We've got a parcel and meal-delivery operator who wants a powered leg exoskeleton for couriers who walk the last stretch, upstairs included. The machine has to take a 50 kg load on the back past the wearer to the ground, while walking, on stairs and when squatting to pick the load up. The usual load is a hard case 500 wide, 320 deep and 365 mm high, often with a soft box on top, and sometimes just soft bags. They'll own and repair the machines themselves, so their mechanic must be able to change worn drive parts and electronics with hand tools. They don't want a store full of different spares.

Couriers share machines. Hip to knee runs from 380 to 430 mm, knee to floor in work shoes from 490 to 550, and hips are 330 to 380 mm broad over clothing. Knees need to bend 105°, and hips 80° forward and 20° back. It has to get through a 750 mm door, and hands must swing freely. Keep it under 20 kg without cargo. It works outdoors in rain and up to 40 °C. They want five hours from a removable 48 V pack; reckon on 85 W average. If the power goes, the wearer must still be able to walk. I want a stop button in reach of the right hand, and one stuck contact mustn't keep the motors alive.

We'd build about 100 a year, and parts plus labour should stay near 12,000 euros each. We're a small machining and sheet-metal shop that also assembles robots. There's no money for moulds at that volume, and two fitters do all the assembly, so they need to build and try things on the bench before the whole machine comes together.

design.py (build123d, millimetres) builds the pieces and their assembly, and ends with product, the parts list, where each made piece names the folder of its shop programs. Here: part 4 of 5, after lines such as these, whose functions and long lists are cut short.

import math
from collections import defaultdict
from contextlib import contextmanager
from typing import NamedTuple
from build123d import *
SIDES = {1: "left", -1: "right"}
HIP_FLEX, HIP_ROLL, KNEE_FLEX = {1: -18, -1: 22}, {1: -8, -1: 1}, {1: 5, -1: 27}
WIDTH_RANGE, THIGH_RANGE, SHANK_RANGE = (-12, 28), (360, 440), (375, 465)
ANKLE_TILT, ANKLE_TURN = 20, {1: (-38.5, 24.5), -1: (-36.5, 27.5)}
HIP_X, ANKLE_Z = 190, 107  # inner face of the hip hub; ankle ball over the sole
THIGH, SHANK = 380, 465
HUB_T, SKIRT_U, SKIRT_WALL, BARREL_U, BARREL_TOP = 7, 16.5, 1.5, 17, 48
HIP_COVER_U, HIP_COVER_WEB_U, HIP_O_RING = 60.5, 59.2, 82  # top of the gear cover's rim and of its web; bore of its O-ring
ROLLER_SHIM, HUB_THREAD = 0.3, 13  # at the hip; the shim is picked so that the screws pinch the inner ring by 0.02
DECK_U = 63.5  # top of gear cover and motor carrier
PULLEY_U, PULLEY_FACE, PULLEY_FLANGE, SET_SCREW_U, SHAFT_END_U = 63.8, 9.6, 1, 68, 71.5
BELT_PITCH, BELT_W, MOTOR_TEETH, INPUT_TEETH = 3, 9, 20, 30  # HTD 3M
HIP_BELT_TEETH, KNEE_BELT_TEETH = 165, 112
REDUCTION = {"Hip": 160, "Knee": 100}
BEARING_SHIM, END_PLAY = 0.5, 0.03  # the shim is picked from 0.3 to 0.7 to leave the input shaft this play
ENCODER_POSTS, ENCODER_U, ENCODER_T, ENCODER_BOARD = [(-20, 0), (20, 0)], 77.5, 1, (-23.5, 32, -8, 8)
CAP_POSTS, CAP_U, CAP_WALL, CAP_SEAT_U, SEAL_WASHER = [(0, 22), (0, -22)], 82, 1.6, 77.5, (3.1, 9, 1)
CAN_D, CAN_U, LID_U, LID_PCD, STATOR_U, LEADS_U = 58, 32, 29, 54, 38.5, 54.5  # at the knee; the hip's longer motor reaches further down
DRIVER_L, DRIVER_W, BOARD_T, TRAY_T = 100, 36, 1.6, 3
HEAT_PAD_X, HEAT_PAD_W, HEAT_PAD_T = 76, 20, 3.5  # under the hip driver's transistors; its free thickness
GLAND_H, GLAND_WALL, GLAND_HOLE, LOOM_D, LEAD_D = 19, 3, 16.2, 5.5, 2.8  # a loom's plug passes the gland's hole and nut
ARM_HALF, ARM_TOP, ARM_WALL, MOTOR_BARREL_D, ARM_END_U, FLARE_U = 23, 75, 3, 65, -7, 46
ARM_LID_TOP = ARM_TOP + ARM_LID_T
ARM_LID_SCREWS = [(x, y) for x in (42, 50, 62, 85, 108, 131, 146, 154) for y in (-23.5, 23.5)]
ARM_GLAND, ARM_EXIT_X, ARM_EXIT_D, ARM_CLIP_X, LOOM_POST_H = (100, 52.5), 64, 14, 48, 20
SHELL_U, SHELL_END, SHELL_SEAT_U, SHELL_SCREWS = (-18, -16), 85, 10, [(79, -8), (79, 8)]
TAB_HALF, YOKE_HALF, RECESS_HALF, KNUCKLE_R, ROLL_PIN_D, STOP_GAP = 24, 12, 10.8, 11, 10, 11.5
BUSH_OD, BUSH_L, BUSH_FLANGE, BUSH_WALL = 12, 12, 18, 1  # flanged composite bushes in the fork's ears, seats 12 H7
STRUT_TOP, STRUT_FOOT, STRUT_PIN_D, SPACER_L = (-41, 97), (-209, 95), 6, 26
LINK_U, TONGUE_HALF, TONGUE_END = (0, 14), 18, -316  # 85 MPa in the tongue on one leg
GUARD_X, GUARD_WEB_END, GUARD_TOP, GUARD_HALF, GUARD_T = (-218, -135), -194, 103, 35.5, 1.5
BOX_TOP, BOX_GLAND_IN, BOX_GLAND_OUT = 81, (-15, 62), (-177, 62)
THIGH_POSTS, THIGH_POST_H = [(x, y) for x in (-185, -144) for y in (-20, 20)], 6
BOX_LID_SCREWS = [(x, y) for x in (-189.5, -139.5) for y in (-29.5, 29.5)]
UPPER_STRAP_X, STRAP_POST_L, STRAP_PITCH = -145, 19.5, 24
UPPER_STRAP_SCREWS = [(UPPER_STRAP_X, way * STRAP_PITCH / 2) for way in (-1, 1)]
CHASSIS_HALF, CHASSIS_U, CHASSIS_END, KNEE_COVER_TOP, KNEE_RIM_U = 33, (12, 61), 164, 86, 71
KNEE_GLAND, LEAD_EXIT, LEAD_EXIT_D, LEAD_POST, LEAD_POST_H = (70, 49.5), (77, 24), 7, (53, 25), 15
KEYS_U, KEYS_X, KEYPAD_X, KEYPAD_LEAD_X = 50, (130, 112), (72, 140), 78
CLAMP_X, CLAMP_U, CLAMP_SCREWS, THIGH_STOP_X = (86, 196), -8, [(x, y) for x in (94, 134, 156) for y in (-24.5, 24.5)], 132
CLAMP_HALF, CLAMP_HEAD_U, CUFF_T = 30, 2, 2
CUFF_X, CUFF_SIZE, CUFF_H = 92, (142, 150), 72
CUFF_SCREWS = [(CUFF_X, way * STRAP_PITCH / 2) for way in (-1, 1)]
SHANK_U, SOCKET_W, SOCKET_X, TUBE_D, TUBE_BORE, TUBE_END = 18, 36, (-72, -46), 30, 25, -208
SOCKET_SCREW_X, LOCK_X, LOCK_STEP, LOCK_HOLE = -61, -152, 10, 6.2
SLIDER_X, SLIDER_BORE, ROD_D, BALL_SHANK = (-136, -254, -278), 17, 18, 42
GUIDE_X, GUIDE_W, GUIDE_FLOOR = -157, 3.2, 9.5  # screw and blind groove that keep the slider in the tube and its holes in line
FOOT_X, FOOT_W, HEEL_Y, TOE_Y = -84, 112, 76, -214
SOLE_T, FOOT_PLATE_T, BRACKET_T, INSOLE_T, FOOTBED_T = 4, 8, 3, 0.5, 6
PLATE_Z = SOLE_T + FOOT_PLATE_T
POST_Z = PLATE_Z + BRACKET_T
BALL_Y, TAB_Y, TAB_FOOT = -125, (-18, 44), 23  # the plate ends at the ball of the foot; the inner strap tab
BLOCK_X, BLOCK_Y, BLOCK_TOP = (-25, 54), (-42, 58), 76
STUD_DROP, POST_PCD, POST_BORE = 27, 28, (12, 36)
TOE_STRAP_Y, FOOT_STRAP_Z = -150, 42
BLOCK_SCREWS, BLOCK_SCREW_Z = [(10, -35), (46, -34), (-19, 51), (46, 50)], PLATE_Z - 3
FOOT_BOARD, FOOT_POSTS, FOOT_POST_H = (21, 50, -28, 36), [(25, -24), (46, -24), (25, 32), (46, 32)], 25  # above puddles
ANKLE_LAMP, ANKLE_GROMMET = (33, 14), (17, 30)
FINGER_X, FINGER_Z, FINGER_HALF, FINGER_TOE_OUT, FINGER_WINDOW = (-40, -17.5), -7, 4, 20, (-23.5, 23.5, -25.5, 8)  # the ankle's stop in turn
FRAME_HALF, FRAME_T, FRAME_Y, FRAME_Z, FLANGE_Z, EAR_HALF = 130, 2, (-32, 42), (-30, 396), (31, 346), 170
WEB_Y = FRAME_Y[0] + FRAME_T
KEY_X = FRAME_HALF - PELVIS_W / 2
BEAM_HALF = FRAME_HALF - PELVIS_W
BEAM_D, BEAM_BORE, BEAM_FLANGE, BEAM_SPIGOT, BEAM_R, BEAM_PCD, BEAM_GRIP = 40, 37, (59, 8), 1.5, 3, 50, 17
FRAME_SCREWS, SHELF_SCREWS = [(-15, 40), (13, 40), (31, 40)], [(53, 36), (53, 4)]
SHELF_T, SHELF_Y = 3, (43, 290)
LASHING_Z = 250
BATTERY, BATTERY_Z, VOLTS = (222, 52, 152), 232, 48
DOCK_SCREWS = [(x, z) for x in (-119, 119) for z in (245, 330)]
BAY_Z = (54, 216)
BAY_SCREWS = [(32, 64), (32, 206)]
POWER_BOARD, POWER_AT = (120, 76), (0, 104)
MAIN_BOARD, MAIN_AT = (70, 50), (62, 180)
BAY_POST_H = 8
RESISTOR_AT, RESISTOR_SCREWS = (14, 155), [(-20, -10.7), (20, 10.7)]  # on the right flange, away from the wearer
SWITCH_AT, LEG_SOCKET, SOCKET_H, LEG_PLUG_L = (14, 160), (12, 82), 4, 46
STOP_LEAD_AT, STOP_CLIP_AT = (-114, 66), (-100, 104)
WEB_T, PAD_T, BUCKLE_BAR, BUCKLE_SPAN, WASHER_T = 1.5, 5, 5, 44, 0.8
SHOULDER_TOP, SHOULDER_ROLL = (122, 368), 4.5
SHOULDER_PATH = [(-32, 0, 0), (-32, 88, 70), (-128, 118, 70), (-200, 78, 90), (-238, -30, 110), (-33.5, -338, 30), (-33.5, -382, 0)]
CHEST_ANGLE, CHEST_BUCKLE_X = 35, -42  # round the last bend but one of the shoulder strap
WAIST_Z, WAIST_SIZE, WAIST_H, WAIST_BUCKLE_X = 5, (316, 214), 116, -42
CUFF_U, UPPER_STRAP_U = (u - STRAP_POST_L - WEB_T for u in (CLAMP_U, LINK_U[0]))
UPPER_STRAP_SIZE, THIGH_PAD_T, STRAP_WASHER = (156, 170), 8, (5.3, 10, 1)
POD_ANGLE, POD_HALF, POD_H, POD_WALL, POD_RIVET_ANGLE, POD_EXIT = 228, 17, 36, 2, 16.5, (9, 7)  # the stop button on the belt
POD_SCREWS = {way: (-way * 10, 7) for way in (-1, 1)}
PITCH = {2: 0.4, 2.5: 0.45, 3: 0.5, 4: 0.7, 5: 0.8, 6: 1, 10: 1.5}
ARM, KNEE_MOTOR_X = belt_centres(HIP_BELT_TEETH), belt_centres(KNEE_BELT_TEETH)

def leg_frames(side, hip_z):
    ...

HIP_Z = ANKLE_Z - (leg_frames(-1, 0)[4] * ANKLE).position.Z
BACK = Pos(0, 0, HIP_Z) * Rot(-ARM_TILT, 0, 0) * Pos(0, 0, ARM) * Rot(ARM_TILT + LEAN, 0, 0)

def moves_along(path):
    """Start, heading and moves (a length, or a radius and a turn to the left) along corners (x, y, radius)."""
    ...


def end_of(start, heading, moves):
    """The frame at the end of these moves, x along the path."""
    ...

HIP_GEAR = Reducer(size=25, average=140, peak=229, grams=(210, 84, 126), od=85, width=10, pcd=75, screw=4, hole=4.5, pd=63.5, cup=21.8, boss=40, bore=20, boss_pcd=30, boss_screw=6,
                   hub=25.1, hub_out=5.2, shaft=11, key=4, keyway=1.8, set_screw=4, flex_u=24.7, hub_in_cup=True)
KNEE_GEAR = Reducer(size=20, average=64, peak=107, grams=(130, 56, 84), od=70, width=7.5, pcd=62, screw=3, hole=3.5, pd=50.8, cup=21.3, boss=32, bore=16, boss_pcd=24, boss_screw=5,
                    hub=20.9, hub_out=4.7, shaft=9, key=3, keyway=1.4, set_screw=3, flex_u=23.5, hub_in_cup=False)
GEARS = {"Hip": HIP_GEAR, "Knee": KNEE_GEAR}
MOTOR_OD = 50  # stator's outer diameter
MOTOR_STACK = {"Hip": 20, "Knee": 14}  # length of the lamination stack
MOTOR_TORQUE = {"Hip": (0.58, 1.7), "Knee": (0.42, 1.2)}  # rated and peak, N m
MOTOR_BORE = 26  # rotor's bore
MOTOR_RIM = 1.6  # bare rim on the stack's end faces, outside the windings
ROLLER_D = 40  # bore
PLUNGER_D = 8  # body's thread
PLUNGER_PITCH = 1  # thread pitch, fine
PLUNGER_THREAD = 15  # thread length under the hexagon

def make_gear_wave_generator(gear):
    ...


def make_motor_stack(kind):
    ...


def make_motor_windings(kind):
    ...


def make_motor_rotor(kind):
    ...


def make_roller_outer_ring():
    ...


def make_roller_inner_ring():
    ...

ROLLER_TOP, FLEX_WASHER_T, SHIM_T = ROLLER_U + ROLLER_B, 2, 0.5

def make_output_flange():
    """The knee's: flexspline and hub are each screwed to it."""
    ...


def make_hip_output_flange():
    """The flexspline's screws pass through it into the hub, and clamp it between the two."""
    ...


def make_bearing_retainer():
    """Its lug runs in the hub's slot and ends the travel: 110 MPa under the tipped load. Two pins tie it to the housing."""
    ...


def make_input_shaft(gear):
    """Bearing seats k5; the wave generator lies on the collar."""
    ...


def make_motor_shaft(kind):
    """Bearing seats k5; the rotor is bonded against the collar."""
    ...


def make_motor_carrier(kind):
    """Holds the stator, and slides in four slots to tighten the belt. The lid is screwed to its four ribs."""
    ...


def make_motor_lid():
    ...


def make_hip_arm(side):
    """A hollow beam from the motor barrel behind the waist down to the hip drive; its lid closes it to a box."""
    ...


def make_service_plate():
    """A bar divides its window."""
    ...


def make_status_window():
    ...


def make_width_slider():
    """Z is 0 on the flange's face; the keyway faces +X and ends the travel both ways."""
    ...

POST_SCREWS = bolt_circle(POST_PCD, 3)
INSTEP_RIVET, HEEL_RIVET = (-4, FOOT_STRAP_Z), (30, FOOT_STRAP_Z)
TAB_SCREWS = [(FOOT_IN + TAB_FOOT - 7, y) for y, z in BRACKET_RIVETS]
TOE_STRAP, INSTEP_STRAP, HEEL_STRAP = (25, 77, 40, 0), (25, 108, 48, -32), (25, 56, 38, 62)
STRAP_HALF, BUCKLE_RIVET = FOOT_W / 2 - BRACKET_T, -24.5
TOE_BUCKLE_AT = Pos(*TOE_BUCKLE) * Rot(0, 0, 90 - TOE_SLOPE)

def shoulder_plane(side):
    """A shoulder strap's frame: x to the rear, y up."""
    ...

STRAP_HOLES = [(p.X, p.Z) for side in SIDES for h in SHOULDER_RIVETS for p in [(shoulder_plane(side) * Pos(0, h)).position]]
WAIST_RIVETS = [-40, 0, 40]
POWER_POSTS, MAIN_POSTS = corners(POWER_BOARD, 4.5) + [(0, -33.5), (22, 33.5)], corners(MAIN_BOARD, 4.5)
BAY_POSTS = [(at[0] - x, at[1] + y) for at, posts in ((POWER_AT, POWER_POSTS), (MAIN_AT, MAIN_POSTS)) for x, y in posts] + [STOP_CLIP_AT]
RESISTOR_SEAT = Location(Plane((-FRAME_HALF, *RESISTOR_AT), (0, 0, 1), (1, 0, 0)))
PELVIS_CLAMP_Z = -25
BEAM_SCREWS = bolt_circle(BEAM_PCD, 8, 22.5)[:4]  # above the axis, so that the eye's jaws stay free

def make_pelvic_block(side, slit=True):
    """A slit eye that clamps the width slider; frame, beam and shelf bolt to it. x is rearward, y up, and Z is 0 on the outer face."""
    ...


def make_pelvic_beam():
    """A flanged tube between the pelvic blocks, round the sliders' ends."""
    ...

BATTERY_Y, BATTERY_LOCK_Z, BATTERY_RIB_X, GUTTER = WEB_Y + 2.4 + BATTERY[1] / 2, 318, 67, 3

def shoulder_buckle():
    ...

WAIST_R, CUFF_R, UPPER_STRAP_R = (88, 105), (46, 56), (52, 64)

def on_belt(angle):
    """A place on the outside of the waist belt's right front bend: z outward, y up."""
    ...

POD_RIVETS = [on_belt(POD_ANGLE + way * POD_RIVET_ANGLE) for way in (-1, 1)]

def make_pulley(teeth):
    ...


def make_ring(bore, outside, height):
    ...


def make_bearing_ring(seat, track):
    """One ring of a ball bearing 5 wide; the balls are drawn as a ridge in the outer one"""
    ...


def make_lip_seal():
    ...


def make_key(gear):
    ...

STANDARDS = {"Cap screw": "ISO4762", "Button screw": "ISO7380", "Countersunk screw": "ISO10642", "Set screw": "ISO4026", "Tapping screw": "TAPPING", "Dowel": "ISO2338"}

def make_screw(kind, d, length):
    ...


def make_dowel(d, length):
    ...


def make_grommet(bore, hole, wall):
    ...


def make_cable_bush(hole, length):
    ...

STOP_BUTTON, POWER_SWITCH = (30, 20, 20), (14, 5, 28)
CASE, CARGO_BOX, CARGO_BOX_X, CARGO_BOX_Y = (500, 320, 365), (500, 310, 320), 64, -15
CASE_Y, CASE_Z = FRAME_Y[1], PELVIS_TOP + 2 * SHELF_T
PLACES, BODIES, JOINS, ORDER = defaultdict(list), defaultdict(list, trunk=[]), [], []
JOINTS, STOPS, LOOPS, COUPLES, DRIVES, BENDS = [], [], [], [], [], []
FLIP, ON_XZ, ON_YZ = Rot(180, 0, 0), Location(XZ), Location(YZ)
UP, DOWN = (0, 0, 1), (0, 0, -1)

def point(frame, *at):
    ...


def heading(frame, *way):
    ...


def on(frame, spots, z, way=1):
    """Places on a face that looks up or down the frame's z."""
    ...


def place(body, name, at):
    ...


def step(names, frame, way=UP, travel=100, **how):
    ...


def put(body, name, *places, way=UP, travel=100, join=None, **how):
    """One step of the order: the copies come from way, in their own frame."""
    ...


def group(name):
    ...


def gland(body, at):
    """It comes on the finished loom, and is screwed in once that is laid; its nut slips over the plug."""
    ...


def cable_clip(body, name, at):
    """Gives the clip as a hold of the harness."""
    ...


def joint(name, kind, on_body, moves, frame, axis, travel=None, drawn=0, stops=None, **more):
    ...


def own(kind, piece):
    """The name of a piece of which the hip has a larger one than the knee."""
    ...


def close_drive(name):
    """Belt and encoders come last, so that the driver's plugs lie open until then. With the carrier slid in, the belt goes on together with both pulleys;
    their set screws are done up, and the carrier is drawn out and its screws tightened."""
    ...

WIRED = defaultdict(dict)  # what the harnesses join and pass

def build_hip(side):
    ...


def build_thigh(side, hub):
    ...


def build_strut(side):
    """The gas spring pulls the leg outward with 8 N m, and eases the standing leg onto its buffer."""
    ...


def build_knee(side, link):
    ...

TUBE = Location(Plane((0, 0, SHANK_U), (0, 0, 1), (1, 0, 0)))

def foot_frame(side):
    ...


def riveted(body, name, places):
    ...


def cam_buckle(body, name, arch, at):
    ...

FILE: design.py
def build_foot(side):
    hand, at, tube_at = SIDES[side], foot_frame(side), leg_frames(side, HIP_Z)[4] * TUBE
    body, slider_body, wired, ball_at = f"{hand} foot", f"{hand} lower shank", WIRED[hand], at * Pos(0, 0, ANKLE_Z)

    def spots(points):
        return [(side * x, y) for x, y in points]

    def turned_about(span):
        return at * Pos(0, sum(span) / 2) * Rot(0, 0, 90 - 90 * side) * Pos(0, -sum(span) / 2)

    def layer(name, z, t, way, under):
        return put(body, name, at * Pos(0, 0, z + t / 2) * Rot(0, 90 - 90 * side, 0) * Pos(0, 0, -t / 2), way=(0, 0, side * way), travel=130, join=(under, "glue"))

    with group(f"{hand} ankle") as ankle:
        wired["post"] = put(body, "Ankle post", at * Rot(0, 0, 90 - 90 * side))
        step([place(body, "Ball stud", ball_at), place(slider_body, "Ball socket", tube_at * Pos(0, 0, -SHANK))], at)
        finger = put(slider_body, "Ankle finger", tube_at * Pos(0, 0, -SHANK) * Rot(0, 0, side * FINGER_TOE_OUT))
        wired["slider"] = put(slider_body, "Shank slider", tube_at * Rot(0, 0, 90 + 90 * side))
    with group(body) as foot:
        plate = put(body, f"Foot plate {hand}", at)
        put(body, "Foot post", *on(at, spots(FOOT_POSTS), PLATE_Z))
        put(body, "Strap tab", turned_about(TAB_Y))
        put(body, "Button screw M4x8", *on(at, spots(TAB_SCREWS), POST_Z))
        bracket = put(body, f"Strap bracket {hand}", at)
        sole = layer("Sole", 0, SOLE_T, -1, plate)
        layer("Toe pad", SOLE_T, FOOT_PLATE_T, 1, sole)
        arch = at * Pos(side * FOOT_X, TOE_STRAP_Y, SOLE_T) * Rot(90, 90 + 90 * side, 0)
        with group(f"{hand} toe buckle") as binding:
            JOINS.append([cam_buckle(body, "Toe buckle strap", arch, arch * TOE_BUCKLE_AT), sole, "sew"])
        step(binding, arch, (0, 1, 0))
        wired["insole"] = layer("Pressure insole", PLATE_Z, INSOLE_T, 1, plate)
        layer("Footbed", PLATE_Z + INSOLE_T, FOOTBED_T, 1, wired["insole"])
        put(body, "Toe strap", arch, in_place="threaded", join=(sole, "sew"))
        for name, (y, z), (_, height, r, lean) in (("Heel", HEEL_RIVET, HEEL_STRAP), ("Instep", INSTEP_RIVET, INSTEP_STRAP)):
            arch = at * Pos(side * FOOT_X, y, z) * Rot(90 - lean, 90 + 90 * side, 0)  # its x points inward
            with group(f"{hand} {name.lower()} strap") as binding:
                if name == "Instep":
                    cam_buckle(body, "Buckle strap", arch, arch * Pos(STRAP_HALF, height - r))
                    put(body, "Instep pad", arch, join=(put(body, "Instep strap", arch, in_place="threaded"), "sew"))
                else:
                    put(body, "Heel strap", arch)  # of one length: it sets the wearer's ankle beside the ball joint
            step(binding, arch, (0, 1, 0))
            for way in (-1, 1):
                riveted(body, "Foot rivet", on(arch * ON_YZ, [(0, 0)], way * (STRAP_HALF - WEB_T - WASHER_T), -way))
        step(ankle, at, (side, 0, 0))
        put(body, "Button screw M4x20", *on(at, spots(POST_SCREWS), SOLE_T, -1))
        wired["foot board"] = put(body, "Foot board", turned_about(FOOT_BOARD[2:]) * Pos(0, 0, PLATE_Z + FOOT_POST_H))
        put(body, "Button screw M3x5", *on(at, spots(FOOT_POSTS), PLATE_Z + FOOT_POST_H + BOARD_T))
    step(foot, tube_at, DOWN)
    guide = put(f"{hand} shank", "Button screw M3x5", *on(tube_at * ON_XZ, [(0, GUIDE_X)], -side * TUBE_D / 2, -side))
    lock_at = tube_at * ON_YZ * Pos(0, LOCK_X, TUBE_D / 2)
    pin = wired["built"] = put(f"{hand} lock pin", "Lock pin", lock_at)
    joint(f"{hand} lock", "slide", f"{hand} shank", f"{hand} lock pin", lock_at, UP, (0, TUBE_D + 10), comes_out=True, holds_by=[pin, wired["tube"]])
    joint(f"{hand} shank length", "slide", f"{hand} shank", slider_body, tube_at * Pos(0, 0, LOCK_X), DOWN, SHANK_RANGE, SHANK, [guide, wired["slider"]],
          after={f"{hand} lock": TUBE_D + 10}, holds_by=[pin, wired["slider"]])
    tilt = [-ANKLE_TILT, ANKLE_TILT]
    joint(f"{hand} ankle", "ball", slider_body, body, ball_at, UP, holds_by="load", range={"tilt": tilt, "lean": tilt, "turn": list(ANKLE_TURN[side])})  # the wearer's foot moves it
    STOPS.extend({"joint": f"{hand} ankle.turn", "at": end, "between": [finger, bracket]} for end in ANKLE_TURN[side])


def buckled(body, name, at, buckle, x=0, parts=("socket", "plug")):
    halves = step([place(body, f"{buckle} buckle {half}", at * Pos(x, 0)) for half in parts], at, (0, -1, 0))
    strap = put(body, name, at, in_place="threaded")
    JOINS.append([halves[0], strap, "sew"])  # the other end is rove through the plug's ladder lock
    return strap


def build_leg_straps(side):
    hand, (_, _, thigh_at, knee_at, _) = SIDES[side], leg_frames(side, HIP_Z)

    def loop(frame, x, u, size):
        return frame * Location(Plane((x, 0, u), (0, 0, 1), (side, 0, 0))) * Pos(-size[0] / 2, -size[1] / 2)

    body, at = f"{hand} knee unit", loop(knee_at, CUFF_X, CUFF_U, CUFF_SIZE)
    with group(f"{hand} cuff") as cuff:
        shell = put(body, "Cuff shell", at)
        put(body, "Cuff pad", at, join=(shell, "glue"))
        buckled(body, "Cuff strap", at, "Wide")
    put(body, "Cuff post", knee_at * Pos(CUFF_X, 0, CLAMP_U) * FLIP)
    step(cuff, knee_at, DOWN)
    put(body, "Button screw M5x30", *on(knee_at, CUFF_SCREWS, CUFF_U - CUFF_T, -1), travel=50)
    body, at = f"{hand} thigh", loop(thigh_at, UPPER_STRAP_X, UPPER_STRAP_U, UPPER_STRAP_SIZE)  # below the roll hinge, like the cuff
    with group(f"{hand} thigh strap") as strap:
        put(body, "Thigh pad", at, join=(buckled(body, "Thigh strap", at, "Narrow"), "glue"))
    put(body, "Cuff post", thigh_at * Pos(UPPER_STRAP_X, 0, LINK_U[0]) * FLIP)
    step(strap, thigh_at, DOWN)
    put(body, "Washer M5", *on(thigh_at, UPPER_STRAP_SCREWS, UPPER_STRAP_U, -1), travel=50)
    put(body, "Button screw M5x30", *on(thigh_at, UPPER_STRAP_SCREWS, UPPER_STRAP_U - STRAP_WASHER[2], -1), travel=50)


def close_leg(side):
    """The looms are laid on the bench, and the leg is tried there by its one plug."""
    hand, arm_at = SIDES[side], leg_frames(side, HIP_Z)[0]
    body = f"{hand} arm"
    put(body, "Loom grommet", arm_at * Pos(ARM_EXIT_X, 0, BARREL_U), way=DOWN, travel=20)
    for hole in ("box inlet", "box outlet"):
        gland(f"{hand} thigh", WIRED[hand][hole])
    for drive in ("hip", "knee"):
        close_drive(f"{hand} {drive}")
    shell = put(body, f"Hip shell {hand}", arm_at, way=DOWN)
    put(body, "Cap screw M3x12", *on(arm_at, SHELL_SCREWS, SHELL_SEAT_U, -1))
    put(body, "Hip pad", arm_at, way=DOWN, join=(shell, "glue"))


BAY = BACK * Location(Plane((0, 0, 0), (-1, 0, 0), (0, 1, 0)))  # the web of the back frame, seen from behind


def build_back():
    body, wired, flange, front = "trunk", WIRED["back"], FRAME_HALF + FRAME_T, BACK * ON_XZ * Pos(0, 0, -FRAME_Y[0])
    frame = put(body, "Back frame", BACK)
    put(body, "Clinch standoff", *on(front, BAY_POSTS, 0, -1), way=DOWN, join=(frame, "press"))
    for name, (x, z), posts in (("Power board", POWER_AT, POWER_POSTS), ("Controller board", MAIN_AT, MAIN_POSTS)):
        at = BAY * Pos(-x, z, FRAME_Y[0] + BAY_POST_H)
        wired[name] = put(body, name, at)
        put(body, "Button screw M3x5", *on(at, posts, BOARD_T))
    at = wired["resistor at"] = BACK * RESISTOR_SEAT
    wired["resistor"] = put(body, "Brake resistor", at)
    put(body, "Button screw M3x8", *on(at, RESISTOR_SCREWS, -FRAME_T, -1))
    put(body, "Nut M3", *on(at, RESISTOR_SCREWS, 2.5))
    at = BACK * ON_YZ * Pos(*SWITCH_AT, flange)
    wired["Power switch"] = put(body, "Power switch", at), at
    put(body, "Switch nut", at * Pos(0, 0, -FRAME_T) * FLIP, travel=32)
    for side, hand in SIDES.items():
        at, = on(BACK * ON_YZ, [LEG_SOCKET], side * flange, side)
        WIRED[hand]["socket"] = put(body, "Leg socket", at), at
        put(body, "Gland nut", at * Pos(0, 0, -FRAME_T) * FLIP, travel=14)
    put(body, "Panel grommet", *on(front, [STOP_LEAD_AT], 0, -1), way=DOWN)
    wired["clip"] = cable_clip(body, "Lead clip", BAY * Pos(-STOP_CLIP_AT[0], STOP_CLIP_AT[1], FRAME_Y[0] + BAY_POST_H) * Rot(0, 0, -90))
    with group("dock") as dock:
        wired["plug"] = put(body, "Dock plug", BACK * Pos(0, BATTERY_Y, BATTERY_Z), travel=140, join=(put(body, "Battery dock", BACK), "glue"))
    step(dock, BAY)
    put(body, "Tapping screw 2.9x9.5", *on(front, DOCK_SCREWS, 0))
    put(body, "Back pad", front, join=(frame, "glue"))

    at = BACK * Pos(0, FRAME_Y[0] - WEB_T - WAIST_SIZE[1], WAIST_Z)
    pod_at = wired["pod"] = at * on_belt(POD_ANGLE)
    with group("stop pod") as pod:
        put(body, "Stop pod", pod_at)
        put(body, "Panel grommet", pod_at * ON_YZ * Pos(*POD_EXIT, -POD_HALF), way=DOWN, travel=20)
        wired["Stop button"] = put(body, "Stop button", pod_at * Pos(0, 0, POD_H))
        wired["pod open"] = put(body, "Switch nut", pod_at * Pos(0, 0, POD_H - POD_WALL) * FLIP)
    with group("waist belt") as waist:
        belt = buckled(body, "Waist belt", at, "Wide", WAIST_BUCKLE_X, ("socket", "plug", "lock"))
        put(body, "Stop saddle", pod_at)
        for spot in POD_RIVETS:
            riveted(body, "Frame rivet", [at * spot * Pos(0, 0, -WEB_T - WASHER_T) * FLIP])
        keeper_at = at * Location(Plane((-WAIST_SIZE[0] / 2 - WEB_T, (WAIST_R[0] + WAIST_SIZE[1] - WAIST_R[1]) / 2, 0), (0, 0, -1), (0, 1, 0)))
        wired["keeper"] = {"by": put(body, "Ring keeper", keeper_at, way=(0, 1, 0), join=(belt, "sew")), "at": point(keeper_at, 0.3, LEAD_D / 2, 0), "along": heading(keeper_at, *UP)}
        put(body, "Waist pad", at, join=(belt, "sew"))
    step(waist, front)
    riveted(body, "Frame rivet", on(front, [(x, WAIST_Z) for x in WAIST_RIVETS], WEB_T + WASHER_T))
    step(pod, pod_at)
    for way, spot in POD_SCREWS.items():
        put(body, "Tapping screw 2.9x9.5", *on(pod_at * ON_XZ, [spot], way * POD_HALF, way))
    start, way, moves = moves_along(SHOULDER_PATH)
    chest = BACK * Pos(CHEST_BUCKLE_X, 0, SHOULDER_TOP[1]) * ON_YZ * end_of(start, way, [*moves[:7], (moves[7][0], CHEST_ANGLE)]) * Rot(0, -90, 0)
    with group("chest strap") as chest_strap:
        halves = step([place(body, f"Chest buckle {half}", chest) for half in ("plug", "socket")], chest)
        for (side, hand), half in zip(SIDES.items(), halves):
            put(body, f"Chest strap {hand}", chest * Rot(0, 90 - 90 * side, 0) * Pos(BUCKLE_SPAN / 2, 0), in_place="threaded", join=(half, "sew") if side < 0 else None)
    for side, hand in SIDES.items():
        at = BACK * shoulder_plane(side)
        ring_at = at * end_of(start, way, [*moves[:6], moves[6] / 2]) * FLIP
        with group(f"{hand} shoulder strap") as shoulder:
            buckle_at = at * shoulder_buckle()
            socket, _ = step([place(body, f"Shoulder buckle {half}", buckle_at) for half in ("socket", "plug")], buckle_at)
            strap = put(body, "Shoulder strap", at, in_place="threaded", join=(f"Chest strap {hand}-1", "sew"))
            put(body, "Shoulder pad", at, join=(strap, "sew"))
            ring = put(body, "D-ring", ring_at, way=(0, 1, 0))
            JOINS.append([ring, put(body, "Ring keeper", ring_at * Pos(0.7, 0), way=(0, 1, 0), join=(strap, "sew")), "sew"])
            put(body, "Ring keeper", at * end_of(start, way, [*moves[:7], (moves[7][0], CHEST_ANGLE / 2)]) * FLIP, way=(0, 1, 0), join=(strap, "sew"))
            JOINS.append([socket, strap, "sew"])
            put(body, "Pull strap", buckle_at, in_place="threaded")
        step(shoulder, front)
        riveted(body, "Frame rivet", on(front, [p for p in STRAP_HOLES if p[0] * side > 0], WEB_T + WASHER_T))
    step(chest_strap, chest, (0, -1, 0))


def close_covers(side):
    hand, (arm_at, _, thigh_at, knee_at, _), foot_at = SIDES[side], leg_frames(side, HIP_Z), foot_frame(side)
    body = f"{hand} arm"
    with group(f"{hand} arm lid") as lid_set:
        lid = put(body, "Arm lid", arm_at)
        for name in ("Belt cover", "Hip gasket"):
            put(body, name, arm_at, join=(lid, "glue"))
    step(lid_set, arm_at)
    JOINS.append([lid, f"Hip arm {hand}-1", "glue"])  # flange sealant
    put(body, "Button screw M3x8", *on(arm_at, ARM_LID_SCREWS, ARM_LID_TOP))
    for body, name, at, motor_x in ((body, "Hip cap", arm_at, ARM), (f"{hand} knee unit", "Knee cover", knee_at, KNEE_MOTOR_X)):
        posts = [(x + a, b) for x in (0, motor_x) for a, b in CAP_POSTS]
        put(body, name, at)
        put(body, "Sealing washer", *on(at, posts, CAP_SEAT_U))
        put(body, "Cap screw M3x20", *on(at, posts, CAP_SEAT_U + SEAL_WASHER[2]))
    put(f"{hand} thigh", "Thigh lid", thigh_at * Pos(0, 0, BOX_TOP))
    put(f"{hand} thigh", "Tapping screw 2.9x9.5", *on(thigh_at, BOX_LID_SCREWS, BOX_TOP + GUARD_T))
    body = f"{hand} foot"
    with group(f"{hand} rear ankle cover") as rear:
        cover = put(body, f"Rear ankle cover {hand}", foot_at)
        put(body, "Ankle window", foot_at * Pos((side - 1) * ANKLE_LAMP[0], 0, BLOCK_TOP - 2.5), join=(cover, "glue"))
    step(rear, foot_at, (0, 1, 0))
    put(body, "Lead grommet", foot_at * Pos(side * ANKLE_GROMMET[0], ANKLE_GROMMET[1], BLOCK_TOP) * FLIP, way=(0, 1, 0))  # it comes on the lead
    put(body, f"Front ankle cover {hand}", foot_at, way=(0, -1, 0))
    put(body, "Tapping screw 2.9x9.5", *on(foot_at, [(side * x, y) for x, y in BLOCK_SCREWS], BLOCK_SCREW_Z, -1))


def build():
    put("trunk", "Pelvic beam", BACK * ON_YZ)
    for side, hand in SIDES.items():
        block = put("trunk", f"Pelvic block {hand}", BACK * ON_YZ * Pos(0, 0, side * FRAME_HALF), way=(0, 0, side))
        put("trunk", "Cap screw M5x25", *on(BACK * ON_YZ, BEAM_SCREWS, side * (BEAM_HALF + BEAM_GRIP), side))
        first = len(JOINTS)
        with group(f"{hand} leg") as leg:
            slider, hub = build_hip(side)
            build_knee(side, build_thigh(side, hub))
            build_foot(side)
            close_leg(side)
            build_leg_straps(side)
        step(leg, BACK, (side, 0, 0), 220)
        key = put("trunk", "Dowel 6x20", BAY * Pos(-side * KEY_X, 0, WEB_Y), way=DOWN, travel=30, join=(block, "glue"))
        put("trunk", "Cap screw M6x30", BAY * Pos(-side * KEY_X, PELVIS_CLAMP_Z, 15))
        joint(f"{hand} width", "slide", "trunk", f"{hand} arm", BACK * Pos(side * KEY_X, 0, 0), (side, 0, 0), WIDTH_RANGE, 0, [key, slider], holds_by=[block, slider])
        JOINTS.insert(first, JOINTS.pop())
    with group("back") as back:
        build_back()
    step(back, BACK, (0, -1, 0), 200)
    put("trunk", "Shelf", BACK, way=(0, 1, 0))
    for side in SIDES:
        put("trunk", "Button screw M5x10", *on(BACK * ON_YZ, FRAME_SCREWS, side * (FRAME_HALF + FRAME_T), side))
        put("trunk", "Button screw M6x12", *on(BACK * ON_YZ, SHELF_SCREWS, side * (FRAME_HALF + SHELF_T), side))
    with group("electronics cover") as cover:
        put("trunk", "Roof seal", BACK * Pos(0, 0, BAY_Z[1]), join=(put("trunk", "Electronics cover", BACK), "glue"))
    step(cover, BACK, (0, 1, 0), 360)
    for side in SIDES:
        put("trunk", "Tapping screw 2.9x9.5", *on(BACK * ON_YZ, BAY_SCREWS, side * (FRAME_HALF + FRAME_T), side))
        wired = WIRED[SIDES[side]]
        wired["plug"] = put("trunk", "Leg plug", wired["socket"][1] * Pos(0, 0, SOCKET_H), travel=20)
        close_covers(side)
        build_strut(side)
    put("trunk", "Battery", BACK * Pos(0, BATTERY_Y, BATTERY_Z), travel=280)
    put("trunk", "Thumb screw", BACK * ON_YZ * Pos(BATTERY_Y, BATTERY_LOCK_Z, BATTERY[0] / 2 + 2.4), travel=20)
    at = BACK * Pos(0, CASE_Y, CASE_Z)
    case = put("trunk", "Hard case", at, way=(0, 1, 1), travel=400, join=("Shelf-1", "rests"))
    put("trunk", "Delivery box", at * Pos(CARGO_BOX_X, CARGO_BOX_Y, CASE[2]), travel=200, join=(case, "rests"))
    put("trunk", "Lashing strap", at * Pos(0, 0, LASHING_Z - CASE_Z), in_place="tied", join=(case, "tie"))

# ================================================================ wiring
# 48 V rail: pack, 30 A > XT60 > 20 A fuse > transistor pair > 16 A relay, on the power board; the controller holds both legs together to 15 A.
#   The stop button (J4) has a contact for each of the two, and the power switch (J5) drops both; the precharge comes through the button too, so nothing bridges them.
#   The controller reads the stop, and the drivers then only generate: the swinging leg is free, and the standing leg lets the load sink slowly, on the energy that this gives.
#   With the bus dead the motors are open, and the wearer walks on against the gears' drag alone.
# Braking energy goes into the pack, which is charged to 4.1 V a cell to leave room for it. A chopper (J6), worked by a comparator, clips what is left at 57 V.
# Each leg: 12 A slow fuse > leg feed > leg plug > trunk loom > hip driver > hip loom > thigh board > thigh loom > knee driver. A knee driver draws 5 A at most,
#   and the hip driver what that leaves of the leg's 10; lifting the whole load upstairs takes 7 A of a low pack. CAN goes with it as a twisted pair.
# 3.3 V rails, 0.6 A each: a step-down on the power board (controller, by the link), on each thigh board and on each driver.
# Each driver: motor phases, 10.5 A at the hip and 7.6 at the knee (25 and 17 for a second at peak torque), and thermistor by the motor lead (J3); motor and joint encoder (J4, J5); no brake.
# Knee driver only: foot board with its insole by the foot lead (J6), behind a 50 mA fuse and on a serial line of its own; keypad (J7).
LEG_AMPS, PHASE_AMPS, MICRO_FIT_AMPS = 10, {"Hip": 10.5, "Knee": 7.6}, 10.5  # Micro-Fit with its high-current contacts for AWG18
COLOURS = ("red", "black", "yellow", "green", "blue", "white", "orange", "grey")
LENGTHS = {"battery lead": [115], "controller link": [55], "stop button lead": [25, 80, 210, 100], "power switch lead": [80], "leg feed": [85],
           "hip motor lead": [85], "hip motor encoder lead": [95], "hip joint encoder lead": [85], "knee motor lead": [34], "knee motor encoder lead": [60], "knee joint encoder lead": [70],
           "trunk loom": [320, 48], "hip loom": [100, 119, 105, 57], "thigh loom": [65, 228, 57], "foot lead": [72, 43, 175, 101, 197, 195, 135], "keypad lead": [65], "insole lead": [120]}
RESISTOR_LEAD = (47, 90, 95)


def harness(name, a, b, way, wires, after, cover=None, **more):
    """From end a to end b by the points and holds of way; wires: (net, size, amps), pin to pin unless the two pins follow."""
    lengths = iter(LENGTHS[name.removeprefix("left ").removeprefix("right ")])
    via, holds = ["a", next(lengths)], {}
    for item in way:
        if isinstance(item, dict):
            holds[f"h{len(holds) + 1}"] = item
        via += [f"h{len(holds)}", next(lengths)] if isinstance(item, dict) else [item]
    rows = [[net, f"a.{(pins or [k])[0]}", f"b.{(pins or [k])[-1]}", size, amps] for k, (net, size, amps, *pins) in enumerate(wires, 1)]
    return {"name": name.capitalize(), "after": after, "ends": {"a": a, "b": b}, "holds": holds, "runs": [{"via": [*via, "b"], **({"cover": cover} if cover else {})}], "wires": rows, **more}


def signals(*nets, size="AWG30 PTFE"):
    return [(net, f"{size} {colour}", 0.1) for net, colour in zip(nets, COLOURS)]


def plug(board, ref, **more):
    return {"board": board, "ref": ref, **more}


def marked_plug(board, ref, **more):
    return plug(board, ref, keyed="by the length of its lead and a label", **more)


def power_plug(board, ref, **more):
    return marked_plug(board, ref, amps=MICRO_FIT_AMPS, **more)


def gland_plug(board, ref):
    """Its housing goes on at the harness bench, once the glands are on the loom."""
    return power_plug(board, ref, fitted_in_place=True)


def loom(name, a, b, way, after, amps=LEG_AMPS / 2, nets=("VBAT", "CANH", "CANL")):
    """A leg's supply and bus."""
    wires = [(nets[0], "AWG18 silicone red", amps), ("GND", "AWG18 silicone black", amps)]
    pair = {"kind": "2x0.34 twisted pair, fine-stranded", "d": 2.4, "from": "a", "to": "b", "cores": [[nets[1], "3", "3", "yellow", 0.05], [nets[2], "4", "4", "green", 0.05]]}
    return harness(name, a, b, way, wires, after, "sleeve", cables=[pair])


def terminal(copy, by, frame, at, out, **more):
    return {"on": copy, "by": by, "at": point(frame, *at), "out": heading(frame, *out), **more}


def gland_hold(at):
    copy = f"Cable gland-{[place is at for place in PLACES['Cable gland']].index(True) + 1}"
    return {"by": copy, "at": point(at, 0, 0, GLAND_H - 4.5), "along": heading(at, *UP), "after": copy}


def led(frame, *points):
    return [point(frame, *p) for p in points]


def drive_leads(name, motor_way, encoder_ways):
    wired = WIRED[name]
    frame, driver, after = wired["frame"], wired["driver"], wired["filled"]
    phases = [(net, f"AWG18 PTFE {colour}", wired["amps"], k, k + 1) for k, (net, colour) in enumerate(zip("ABC", ("red", "yellow", "blue")), 3)]
    lead = terminal(wired["windings"], "lead", wired["seat"], (MOTOR_RIM - MOTOR_OD / 2, 0, LEADS_U), (-1, 0, 0))
    leads = [harness(f"{name} motor lead", lead, power_plug(driver, "J3", fitted_in_place=True), led(frame, *motor_way), signals("NTC", "GND") + phases, after)]  # its housing goes on once the stator is bonded
    for kind, board, ref, way in zip(("motor", "joint"), wired["encoders"], ("J4", "J5"), encoder_ways):
        wires = signals("+3V3", "GND", "SCK", "MISO", "MOSI", f"CS>CS_{kind.upper()}")
        leads.append(harness(f"{name} {kind} encoder lead", plug(board, "J1", after=board), marked_plug(driver, ref), led(frame, *way), wires, after, "twisted"))
    return leads


def leg_harnesses(side):
    hand, (arm, hub, thigh, knee, shank), foot = SIDES[side], leg_frames(side, HIP_Z), foot_frame(side)
    wired, hip_drive, knee_drive, bus, rear, after = WIRED[hand], WIRED[f"{hand} hip"], WIRED[f"{hand} knee"], hand[0].upper(), -side, WIRED[hand]["built"]
    socket, socket_at = wired["socket"]

    def tie(copy, x, y, u):
        return {"tie": copy, "at": point(shank, x, y, u), "along": heading(shank, 1, 0, 0)}

    trunk_way = [*led(BACK, (side * 212, 20, 70), (side * 232, 58, 0)), *led(arm, (160, rear * 78, 50), (112, rear * 68, ARM_GLAND[1])), gland_hold(hip_drive["gland"])]
    hip_way = [*led(arm, (76, 0, 56), (ARM_EXIT_X, 0, 40), (ARM_EXIT_X, 0, BARREL_U)), wired["arm clip"], *led(hub, (-8, rear * 8, -12)), wired["hub clip"], *led(thigh, (-80, rear * 25, 46)), gland_hold(wired["box inlet"]),
               *led(thigh, (-150, rear * 8, 57))]
    thigh_way = [*led(thigh, (-177, rear * 8, 56)), gland_hold(wired["box outlet"]), *led(thigh, (-195, rear * 102, 61), (-243, rear * 122, 59), (-291, rear * 102, 57)), gland_hold(knee_drive["gland"]),
                 *led(knee, (KNEE_GLAND[0], rear * 7, 51))]
    potted = {"by": "glue", "on": wired["lead bush"], "at": point(knee, LEAD_EXIT[0], side * LEAD_EXIT[1], BARREL_U), "along": heading(knee, *DOWN)}
    post_tie = {"tie": wired["post"], "at": point(foot, side * 4, 10.8, 46), "along": heading(foot, *DOWN)}
    foot_way = [*led(knee, (58, -13.5, 38), (64, side * 6 - 10, 44 - 8 * (side > 0)), (LEAD_EXIT[0] - 2, side * LEAD_EXIT[1], 34)), potted, *led(knee, (68, side * 22, -4)), wired["knee clip"],
                *led(shank, (-20, 0, -13)), tie(wired["tube"], -105, 0, SHANK_U - 16.5), *led(shank, (-150, rear * 15, 7)), tie(wired["tube"], -198, rear * 16.5, SHANK_U),
                *led(shank, (-290, rear * 20, SHANK_U)), tie(wired["slider"], -385, rear * 10.5, SHANK_U),
                *led(foot, (side * 16, 46, 118), (side * ANKLE_GROMMET[0], ANKLE_GROMMET[1], BLOCK_TOP)), post_tie, *led(foot, (side * 5, 25, 29), (side * 10, 41, 45), (side * 27, 17 + 19 * side, 61))]
    return [
        *drive_leads(f"{hand} hip", [(150, 0, 56), (125, 0, 56)], [[(160, 0, 73), (138, 6, 63), (110, 13, 48)], [(44, 0, 74), (60, 7, 63), (84, 13, 48)]]),
        *drive_leads(f"{hand} knee", [(93, 0, 53)], [[(89, 1, 73), (81, 7, 61), (78, 13, 44)], [(44, 0, 74), (54, 5, 62), (60, 13, 44)]]),
        loom(f"{hand} leg feed", power_plug(WIRED["back"]["Power board"], "J2" if side > 0 else "J3"), terminal(socket, "solder", socket_at, (0, 0, -12), DOWN, pitch=3),
             led(BACK, (side * 62, 10, 83)), "@dock", LEG_AMPS, [f"{net}_{bus}" for net in ("LEG", "CANH", "CANL")]),
        loom(f"{hand} trunk loom", terminal(socket, "M12 power 4", socket_at, (0, 0, SOCKET_H + LEG_PLUG_L), UP, drawn=wired["plug"], after=wired["plug"]),
             gland_plug(hip_drive["driver"], "J1"), trunk_way, after, LEG_AMPS),
        loom(f"{hand} hip loom", power_plug(hip_drive["driver"], "J2"), gland_plug(wired["thigh board"], "J1"), hip_way, after),
        loom(f"{hand} thigh loom", power_plug(wired["thigh board"], "J2"), gland_plug(knee_drive["driver"], "J1"), thigh_way, after),
        harness(f"{hand} foot lead", marked_plug(knee_drive["driver"], "J6"), marked_plug(wired["foot board"], "J1"), foot_way, signals("FOOT_3V3>+3V3", "GND", "FOOT_DATA", "GND"), after, "braid"),
        harness(f"{hand} keypad lead", terminal(wired["keypad"], "lead", knee, (KEYPAD_LEAD_X, side * CHASSIS_HALF, KEYS_U), (0, rear, 0)), marked_plug(knee_drive["driver"], "J7", fitted_in_place=True),
                led(knee, (KEYPAD_LEAD_X, side * 22, KEYS_U), (74, -13, 44)), signals("MORE", "LESS", "GND"), after),
        harness(f"{hand} insole lead", terminal(wired["insole"], "lead", foot, (side * -12, -25, PLATE_Z + INSOLE_T), (side, 0, 0.6)), marked_plug(wired["foot board"], "J2"),
                led(foot, (side * 8, -25, 30), (side * 15, -22, 54), (side * 30, -22 * side, 58)), signals("+3V3", "HEEL", "BALL", "TOE"), after),
    ]


def harnesses():
    wired, power, after = WIRED["back"], WIRED["back"]["Power board"], "@dock"
    (switch, switch_at), pod, (x, z) = wired["Power switch"], wired["pod"], STOP_LEAD_AT
    potted = {"by": "glue", "on": "Stop pod-1", "at": point(pod, -POD_HALF, *POD_EXIT), "along": heading(pod, -1, 0, 0)}
    fitted = {"after": "@stop pod"}  # the lead is soldered and potted in the loose pod; its housing goes on once it is threaded through belt and frame
    stop_way = [potted, *led(pod, (-45, 6, -7)), wired["keeper"] | fitted, *led(BACK, (-142, -76, 14), (-122, -52, 50), (x, FRAME_Y[0], z), (x + 2, -14, z + 16)), wired["clip"] | fitted,
                *led(BACK, (-92, -8, 128), (-64, 8, 120))]
    switches = [harness("stop button lead", terminal(wired["Stop button"], "solder", pod, (0, 0, POD_H - STOP_BUTTON[2]), DOWN, pitch=3), plug(power, "J4", fitted_in_place=True, **fitted), stop_way,
                        signals("RUN", "COIL", "RUN", "ARMED", size="AWG26 PTFE"), wired["pod open"], "sleeve"),
                harness("power switch lead", terminal(switch, "solder", switch_at, (0, 0, -POWER_SWITCH[2]), DOWN, pitch=6), plug(power, "J5"), led(BACK, (68, 10, 140)), signals("LOOP", "RUN", size="AWG24"), after, "twisted")]
    resistor = wired["resistor at"]
    tags = {end: terminal(wired["resistor"], "solder", resistor, (way * 32, 0, 8), (way, 0, 0)) for end, way in (("a", -1), ("b", 1))}
    return [
        harness("battery lead", terminal(wired["plug"], "solder", BACK, (0, BATTERY_Y, BAY_Z[1] - 3), DOWN, pitch=7.2, row=[-1, 0, 0]), plug(power, "J1"), led(BACK, (-2, 12, 180), (-4, 30, 148)),
                [("GND", "AWG14 silicone black", 15), ("PACK", "AWG14 silicone red", 15)], after),
        harness("controller link", plug(power, "J7"), plug(wired["Controller board"], "J1"), led(BACK, (42, 2, 147)),
                signals("+3V3", "GND", "CANH_L", "CANL_L", "CANH_R", "CANL_R", "VSENSE", "GO", size="AWG28"), after, "twisted"),
        {"name": "Resistor lead", "after": after, "ends": {**tags, "board": plug(power, "J6")}, "holds": {"fork": {"at": point(BACK, -62, 14, 150), "along": heading(BACK, -1, 0, 0)}},
         "runs": [["board", RESISTOR_LEAD[0], "fork"], *[["fork", length, point(resistor, way * 46, 0, 24), end] for end, way, length in zip("ab", (-1, 1), RESISTOR_LEAD[1:])]],
         "wires": [["VBAT", "board.1", "a.1", "AWG20 silicone red", 1], ["DUMP", "board.2", "b.1", "AWG20 silicone white", 1]]},
        *switches, *leg_harnesses(1), *leg_harnesses(-1),
    ]


def made(material, finish, *names, **more):
    return {name: {"folder": name.lower().replace(" ", "_"), "material": material, "finish": finish, **more} for name in names}


def bought(name, material, grams, finish=None, **more):
    return {"bought": name, "material": material, "finish": finish or material, "grams": grams, **more}


def thread(male, d, start, end, pitch=None):
    ends = [list(p) if isinstance(p, tuple) else [0, 0, p] for p in (start, end)]
    return {"male": male, "d": d, "pitch": pitch or PITCH[d], "from": ends[0], "to": ends[1]}


def standoff(d, height, metal="brass"):
    return bought(f"male-female hexagon standoff M{d} x {height} + 6, {metal}", metal, round((0.02 if metal == "brass" else 0.007) * d * d * height, 1), threads=[thread(True, d, 0, -6), thread(False, d, height, max(height - 7, 1))])


def piece_list():
    roller, strut = "crossed roller bearing 40 x 65 x 10, split outer ring, 10.6 kN", "traction gas spring with eyes 6/15, stroke 60, closed length 125, 100 N"
    ball = "in-line ball joint M10, ball 20, 72 degrees, with boot"
    plunger = "spring-loaded index plunger M8 x 1, hardened pin 4, with pull knob"
    silver, black, dark = "aluminium", "black plastic", "#2b3634 paint"

    def pair(name):
        return [f"{name} {hand}" for hand in SIDES.values()]

    def reducer(kind):
        gear = GEARS[kind]
        name = f"strain wave reducer, high-torque cup component set {gear.size}, {REDUCTION[kind]} to 1, {gear.average} N m on average, {gear.peak} peak"
        z, (spline, cup, generator) = gear.width + gear.hub_out / 2, gear.grams
        set_screws = [thread(False, gear.set_screw, (0, -gear.shaft / 2, z), (0, -gear.hub / 2, z)), thread(False, gear.set_screw, (gear.shaft / 2, 0, z), (gear.hub / 2, 0, z))]
        return {f"{kind} circular spline": bought(name, "cast iron", spline, "steel"), f"{kind} flexspline": bought(name, "alloy steel", cup, "steel"),
                f"{kind} wave generator": bought(name, "bearing steel", generator, "steel", threads=set_screws)}

    def motor(kind, stator, windings, rotor):
        rated, peak = MOTOR_TORQUE[kind]
        name = f"frameless torque motor {MOTOR_OD} x {MOTOR_STACK[kind]}, bore {MOTOR_BORE}, {rated} N m, {peak} peak, in delta: {VOLTS} V {PHASE_AMPS[kind]} A 7500 rpm"
        return {own(kind, "Motor stator"): bought(name, "steel", stator), own(kind, "Motor windings"): bought(name, "copper", windings), own(kind, "Motor rotor"): bought(name, "steel", rotor)}

    return {
        **made("aluminium 6061-T6", silver, *pair("Hip arm"), "Hip gear cover", "Knee gear cover", "Bearing retainer", "Motor carrier", "Hip motor carrier", "Motor lid", "Thigh clamp", "Yoke"),
        **made("aluminium 6061-T6", dark, *pair("Knee chassis")),
        **made("aluminium 6061-T6", "#26221e paint", "Shank tube"),
        **made("aluminium 6061-T6", "black paint", *pair("Pelvic block")),
        **made("aluminium 7075-T6", "black paint", "Pelvic beam", *pair("Foot plate")),
        **made("aluminium 7075-T6", silver, "Hip hub", "Thigh link", "Width slider", "Shank slider", "Output flange", "Hip output flange", "Motor shaft", "Hip motor shaft"),
        **made("aluminium 7075-T6", dark, "Knee hub", "Ankle post"),
        **made("brass C360", "brass", "Encoder rod"),
        **made("stainless steel 303", "stainless steel", "Input shaft", "Hip input shaft", "Strut pin", "Strut axle"),
        **made("stainless steel 420", "stainless steel", "Roll pin"),  # hardened: it carries the buffer's load and the hip's torque
        **made("steel C45", "zinc steel", "Ankle finger"),  # hardened and tempered
        **made("stainless steel 304", "stainless steel", "Flexspline washer", "Hip flexspline washer"),
        **made("aluminium 5052-H32", silver, "Service plate", "Arm lid", *pair("Strap bracket")),
        **made("aluminium 5052-H32", "#76838a paint", *pair("Front thigh guard"), *pair("Rear thigh guard")),
        **made("aluminium 5052-H32", "black paint", "Back frame", "Shelf", "Thigh lid", "Strap tab"),
        **made("PA12", black, "Belt cover", "Hip cap", *pair("Thigh box"), *pair("Front ankle cover"), *pair("Rear ankle cover"), "Electronics cover", "Battery dock", "Cuff post", *pair("Hip shell")),
        **made("PA12", black, "Driver tray", "Stop pod", "Stop saddle"),
        **made("PC", black, "Cuff shell"),
        **made("PA12", "#1d2322 plastic", "Knee cover"),
        **made("acrylic", "#14181c plastic", "Status window"),
        **made("acrylic", "#2f9e5a plastic", "Ankle window"),
        **made("rubber", "black rubber", "Sole"),
        **made("rubber PU", "black rubber", "Roll buffer"),  # cast sheet, 92 Shore A
        **made("foam", "black foam", "Toe pad", "Roof seal", "Hip gasket", "Knee gasket"),
        **made("foam", "black foam", "Footbed", "Back pad", "Hip pad", "Thigh pad", "Cuff pad", "Instep pad", "Waist pad", "Shoulder pad"),  # sheet that comes faced with jersey
        **made("fabric", "black fabric", "Waist belt", "Shoulder strap", *pair("Chest strap"), "Ring keeper", "Cuff strap", "Thigh strap", "Toe strap", "Instep strap", "Buckle strap", "Heel strap", "Toe buckle strap", "Pull strap"),
        **made("FR4", "green", "Driver board", "Encoder board", "Thigh board", "Foot board", "Controller board", "Power board"),
        **reducer("Hip"), **reducer("Knee"),
        **motor("Hip", 99, 43, 65), **motor("Knee", 69.3, 43, 48.8),
        "Roller bearing outer ring": bought(roller, "bearing steel", 92.7, "steel"),
        "Roller bearing inner ring": bought(roller, "bearing steel", 67.3, "steel"),
        **{f"Bearing {size} {ring} ring": {"bought": f"BEARING {size}"} for size in (686, 688) for ring in ("inner", "outer")},
        **{f"{kind} belt": bought(f"timing belt round-tooth 3 mm, 9 wide, endless, {teeth * BELT_PITCH} long, {teeth} teeth", "rubber", round(0.06 * teeth), "black rubber", flexible=True)
           for kind, teeth in (("Hip", HIP_BELT_TEETH), ("Knee", KNEE_BELT_TEETH))},
        **{f"{kind} pulley": bought(f"timing pulley HTD 3M with short boss, {teeth} teeth, 9 mm belt, bore 8", "aluminium", grams, threads=[thread(False, 3, (4, 0, SET_SCREW_U), (teeth * 0.4, 0, SET_SCREW_U))])
           for kind, teeth, grams in (("Motor", MOTOR_TEETH, 6), ("Input", INPUT_TEETH, 16))},
        "Wave washer": bought("wave spring washer for a 16 mm bearing, 15.6 x 12.8 x 0.2, 20 N at 0.9", "spring steel", 0.1, flexible=True),  # drawn as a ring of its fitted height
        "Bearing shim": bought(f"shim ring 10 x 12.8 x {BEARING_SHIM}, picked in steps of 0.05", "steel", 0.2),
        "Sealing washer": bought("sealing washer 3.1 x 9 x 1, stainless with bonded EPDM", "stainless steel", 0.3, "blackened steel"),
        "Stop pin": bought("hardened dowel pin 4 m6 x 20, steel, ISO 8734", "hardened steel, 60 HRC", 2, "steel"),
        "Shim": bought("shim ring 8 x 10.5 x 0.5", "steel", 0.1),
        "Generator shim": bought("shim ring 8 x 14 x 0.5", "steel", 0.4),
        "Roller shim": bought(f"shim ring 40 x 50 x {ROLLER_SHIM}, picked in steps of 0.02", "steel", 1.7),
        "Parallel key": bought("parallel key DIN 6885 A 3 x 3 x 8", "steel", 0.5),
        "Hip parallel key": bought("parallel key DIN 6885 A 4 x 4 x 8", "steel", 0.9),
        "Lip seal": bought("shaft seal 48 x 56 x 3, NBR", "rubber NBR", 2, "black rubber"),
        "O-ring": {"bought": "ORING 70x1.5"},
        "Hip O-ring": {"bought": f"ORING {HIP_O_RING}x1.5"},
        "Thermal pad": bought(f"thermal gap pad {HEAT_PAD_W} x {HEAT_PAD_W} x {HEAT_PAD_T}, soft silicone, 3 W/m K, insulating", "silicone rubber", 4, "grey rubber"),
        "Encoder magnet": bought("neodymium disc magnet 6 x 2.5, N35H, diametrically magnetised", "NdFeB", 0.5, "nickel"),
        "Encoder post": standoff(2.5, ENCODER_U - DECK_U),
        "Board post": standoff(3, THIGH_POST_H),
        "Loom post": standoff(3, LOOM_POST_H),
        "Foot post": standoff(3, FOOT_POST_H, "aluminium"),
        "Lead post": standoff(3, LEAD_POST_H),
        "Clinch standoff": {"bought": f"STANDOFF M3x{BAY_POST_H}"},
        "Cable gland": bought("brass cable gland M16 x 1.5, cable 4 to 8 mm, IP68", "brass", 18, "nickel", threads=[thread(True, 16, 0, -6, 1.5)]),
        "Gland nut": bought("brass lock nut M16 x 1.5 for cable glands", "brass", 2.7, "nickel", threads=[thread(False, 16, 0, 2.8, 1.5)]),
        "Leg socket": bought("M12 power panel socket, L-coded, 4 poles, 63 V 16 A, IP67", "brass", 16, "nickel", threads=[thread(True, 16, 0, -8, 1.5), thread(False, 12, SOCKET_H, SOCKET_H - 9, 1)]),
        "Leg plug": bought("M12 power plug, L-coded, 4 poles, 63 V 16 A, IP67", "PA6", 22, black, threads=[thread(True, 12, 0, -8, 1)]),
        "Loom clip": bought("nylon P-clip for 5.5 mm cable, M3", "PA6", 0.3, black),
        "Lead clip": bought("nylon P-clip for 2.8 mm cable, M3", "PA6", 0.2, black),
        "Loom grommet": bought("slit rubber grommet 7 x 14 x 3", "rubber", 0.8, "black rubber"),
        "Lead grommet": bought("rubber grommet 3.5 x 6 x 2.5", "rubber", 0.1, "black rubber"),
        "Panel grommet": bought("rubber grommet 3.5 x 6 x 2", "rubber", 0.1, "black rubber"),
        "Short cable bush": bought("nylon cable bush 4.2 x 5 x 3", "PA6", 0.1, black),
        "Motor cable bush": bought("nylon cable bush 4.2 x 5 x 4", "PA6", 0.1, black),
        "Long cable bush": bought("nylon cable bush 6.2 x 7 x 10.5", "PA6", 0.1, black),
        "Roll bush": bought(f"flanged composite bush {ROLL_PIN_D} x {BUSH_OD} x {BUSH_L}, flange {BUSH_FLANGE}", "steel", 4.2),
        "Roll pin clip": {"bought": "DIN6799 8"},
        "Strut pin clip": {"bought": "DIN6799 5"},
        "Strut tube": bought(strut, "steel", 60, "black paint"),
        "Strut rod": bought(strut, "steel", 30, "blackened steel"),
        "Strut spacer": bought(f"nylon spacer sleeve 6.2 x 9 x {SPACER_L}", "PA6", 1, black),
        "Lock pin": bought("button-head detent pin 6, grip 30.5, with sprung ball, 20 N to draw", "stainless steel", 11),
        "Ball socket": bought(ball, "steel", 105, "steel", threads=[thread(True, 10, BALL_SHANK, BALL_SHANK + 16)]),
        "Ball stud": bought(ball, "steel", 60, "blackened steel", threads=[thread(True, 10, -STUD_DROP, -STUD_DROP - 16)]),
        "Keypad": bought("membrane keypad, two keys, self-adhesive, with lead", "PET", 1.5, dark),
        "More key": bought("silicone key dome 16, self-adhesive, yellow", "silicone", 0.5, "#d8d21e plastic"),
        "Less key": bought("silicone key dome 16, self-adhesive, red", "silicone", 0.5, "#d8302a plastic"),
        "Pressure insole": bought("film pressure insole, three cells, with lead", "PET", 18, black, flexible=True),
        "Battery": bought("lithium-ion pack 13S3P 21700, 48 V 645 Wh, 30 A, with protection and thermistor", "PC-ABS", 3050, black,
                          threads=[thread(False, 5, (BATTERY[0] / 2, 0, BATTERY_LOCK_Z - BATTERY_Z), (BATTERY[0] / 2 - 10, 0, BATTERY_LOCK_Z - BATTERY_Z))]),
        "Dock plug": bought("XT60 panel plug, 30 A", "PA6", 5, "yellow plastic"),
        "Thumb screw": bought("knurled thumb screw DIN 464 M5 x 10", "steel", 15, "blackened steel", threads=[thread(True, 5, 0, -10)]),
        "Index plunger body": bought(plunger, "steel", 6, "blackened steel", threads=[thread(True, PLUNGER_D, 0, -PLUNGER_THREAD, PLUNGER_PITCH)]),
        "Index plunger pin": bought(plunger, "hardened steel", 6, black),
        "Stop button": bought("short-body emergency stop switch M16, mushroom 30, twist release, 2 NC, 60 V 1 A, IP65", "PC", 18, "red plastic", threads=[thread(True, 16, 0, -10, 1)]),
        "Power switch": bought("latching push switch 16 mm, 1 NO, 60 V 1 A", "stainless steel", 16, threads=[thread(True, 16, 0, -10, 1)]),
        "Switch nut": bought("panel nut M16 x 1", "brass", 3, "nickel", threads=[thread(False, 16, 0, 3, 1)]),
        "Brake resistor": bought("wirewound resistor in aluminium housing, 15 ohm 50 W, with 70 C thermal cut-out", "aluminium", 34, "gold"),
        **{f"{name} buckle {half}": bought(f"side-release buckle {width} mm", "acetal (POM)", round(width / 6), colour)
           for name, width, colour in (("Wide", 38, black), ("Narrow", 25, "#b4b8bc plastic"), ("Shoulder", 25, black), ("Chest", 20, "#f0481e plastic")) for half in ("socket", "plug")},
        "Wide buckle lock": bought("side-release buckle 38 mm", "acetal (POM)", 1, "#c8303a plastic"),
        "Cam buckle": bought("cam buckle for 25 mm webbing", "acetal (POM)", 8, black),
        "D-ring": bought("D-ring for 20 mm webbing", "acetal (POM)", 1, "dark grey plastic"),
        "Foot rivet": {"bought": f"RIVET 4x{BRACKET_T + WEB_T + WASHER_T:g}"},
        "Frame rivet": {"bought": f"RIVET 4x{FRAME_T + WEB_T + WASHER_T:g}"},
        **{f"Washer M{d}": {"bought": f"ISO7089 M{d}"} for d in (4, 5)},
        "Nut M3": {"bought": "ISO4032 M3"},
        **{name: {"bought": name.replace(kind, standard)} for name in PLACES for kind, standard in STANDARDS.items() if name.startswith(kind)},
        "Hard case": bought("hard transport case 500 x 365 x 320", "PP", 4500, black, prop=True),
        "Delivery box": bought("insulated delivery box, 45 litres", "fabric", 2500, "#109be6 plastic", prop=True),
        "Lashing strap": bought("ratchet lashing strap 38 mm", "fabric", 250, "#ff5a14 fabric", prop=True),
    }


def stride():
    def pose(seconds, hips, knees, rolls):
        joints = (("hip", hips, HIP_FLEX), ("knee", knees, KNEE_FLEX), ("roll", rolls, HIP_ROLL))
        return {"move": {f"{hand} {name}": angles[k] - drawn[side] for k, (side, hand) in enumerate(SIDES.items()) for name, angles, drawn in joints}, "seconds": seconds}

    hips, knees, rolls = (list(angles.values()) for angles in (HIP_FLEX, KNEE_FLEX, HIP_ROLL))
    return [pose(0.5, (-14, 20), (25, 25), (6, -6)), pose(0.8, (28, 0), (65, 12), (8, -8)), pose(0.7, (26, -16), (20, 12), (0, 0)), pose(0.8, (0, 28), (12, 65), (-8, 8)), pose(0.7, (-16, 26), (12, 20), (3, 3)),
            pose(1.5, (70, 70), (95, 95), (3, 3)), pose(1.2, (-14, 24), (20, 30), (3, 3)), pose(0.5, hips, knees, rolls)]


def copies(name, piece):
    return [at * piece for at in PLACES[name]]


if __name__ == "__main__":
    build()
    assembly = Compound(children=[
        *copies("Pelvic beam", make_pelvic_beam()),  # Pelvic beam
        *copies("Pelvic block left", make_pelvic_block(1)),  # Pelvic block left
        *copies("Cap screw M5x25", make_screw("Cap screw", 5, 25)),  # Cap screw M5x25
        *copies("Hip arm left", make_hip_arm(1)),  # Hip arm left
        *copies("Width slider", make_width_slider()),  # Width slider
        *copies("Cap screw M5x14", make_screw("Cap screw", 5, 14)),  # Cap screw M5x14
        *copies("Service plate", make_service_plate()),  # Service plate
        *copies("Button screw M2.5x4", make_screw("Button screw", 2.5, 4)),  # Button screw M2.5x4
        *copies("Status window", make_status_window()),  # Status window
        *copies("Loom grommet", make_grommet(7, ARM_EXIT_D, ARM_WALL)),  # Loom grommet
        *copies("Output flange", make_output_flange()),  # Output flange
        *copies("Hip output flange", make_hip_output_flange()),  # Hip output flange
        *copies("Roller shim", make_ring(ROLLER_D, 50, ROLLER_SHIM)),  # Roller shim
        *copies("Roller bearing inner ring", make_roller_inner_ring()),  # Roller bearing inner ring
        *copies("Roller bearing outer ring", make_roller_outer_ring()),  # Roller bearing outer ring
        *copies("Dowel 4x16", make_dowel(4, 16)),  # Dowel 4x16
        *copies("Bearing retainer", make_bearing_retainer()),  # Bearing retainer
        *copies("Lip seal", make_lip_seal()),  # Lip seal
        *copies("Input shaft", make_input_shaft(KNEE_GEAR)),  # Input shaft
        *copies("Hip input shaft", make_input_shaft(HIP_GEAR)),  # Hip input shaft
        *copies("Parallel key", make_key(KNEE_GEAR)),  # Parallel key
        *copies("Hip parallel key", make_key(HIP_GEAR)),  # Hip parallel key
        *copies("Hip wave generator", make_gear_wave_generator(HIP_GEAR)),  # Hip wave generator
        *copies("Knee wave generator", make_gear_wave_generator(KNEE_GEAR)),  # Knee wave generator
        *copies("Set screw M3x4", make_screw("Set screw", 3, 4)),  # Set screw M3x4
        *copies("Set screw M4x5", make_screw("Set screw", 4, 5)),  # Set screw M4x5
        *copies("Shim", make_ring(8, 10.5, SHIM_T)),  # Shim
        *copies("Generator shim", make_ring(8, 14, SHIM_T)),  # Generator shim
        *copies("Bearing 688 inner ring", make_bearing_ring(8, 10.6)),  # Bearing 688 inner ring
        *copies("Bearing 688 outer ring", make_bearing_ring(16, 10.7)),  # Bearing 688 outer ring
        *copies("Bearing 686 inner ring", make_bearing_ring(6, 8.2)),  # Bearing 686 inner ring
        *copies("Bearing 686 outer ring", make_bearing_ring(13, 8.3)),  # Bearing 686 outer ring
        *copies("Motor shaft", make_motor_shaft("Knee")),  # Motor shaft
        *copies("Hip motor shaft", make_motor_shaft("Hip")),  # Hip motor shaft
        *copies("Motor rotor", make_motor_rotor("Knee")),  # Motor rotor
        *copies("Hip motor rotor", make_motor_rotor("Hip")),  # Hip motor rotor
        *copies("Encoder magnet", make_ring(0, 6, 2.5)),  # Encoder magnet
        *copies("Motor carrier", make_motor_carrier("Knee")),  # Motor carrier
        *copies("Hip motor carrier", make_motor_carrier("Hip")),  # Hip motor carrier
        *copies("Short cable bush", make_cable_bush(4.95, GLAND_WALL)),  # Short cable bush
        *copies("Motor cable bush", make_cable_bush(4.95, 4)),  # Motor cable bush
        *copies("Motor stator", make_motor_stack("Knee")),  # Motor stator
        *copies("Hip motor stator", make_motor_stack("Hip")),  # Hip motor stator
        *copies("Motor windings", make_motor_windings("Knee")),  # Motor windings
        *copies("Hip motor windings", make_motor_windings("Hip")),  # Hip motor windings
        *copies("Wave washer", make_ring(12.8, 15.6, 0.9)),  # Wave washer
        *copies("Bearing shim", make_ring(10, 12.8, BEARING_SHIM)),  # Bearing shim
        *copies("Motor lid", make_motor_lid()),  # Motor lid
        *copies("Cap screw M2x8", make_screw("Cap screw", 2, 8)),  # Cap screw M2x8
        *copies("Motor pulley", make_pulley(MOTOR_TEETH)),  # Motor pulley
        *copies("Stop pin", make_dowel(4, 20)),  # Stop pin
        *copies("Countersunk screw M3x10", make_screw("Countersunk screw", 3, 10)),  # Countersunk screw M3x10
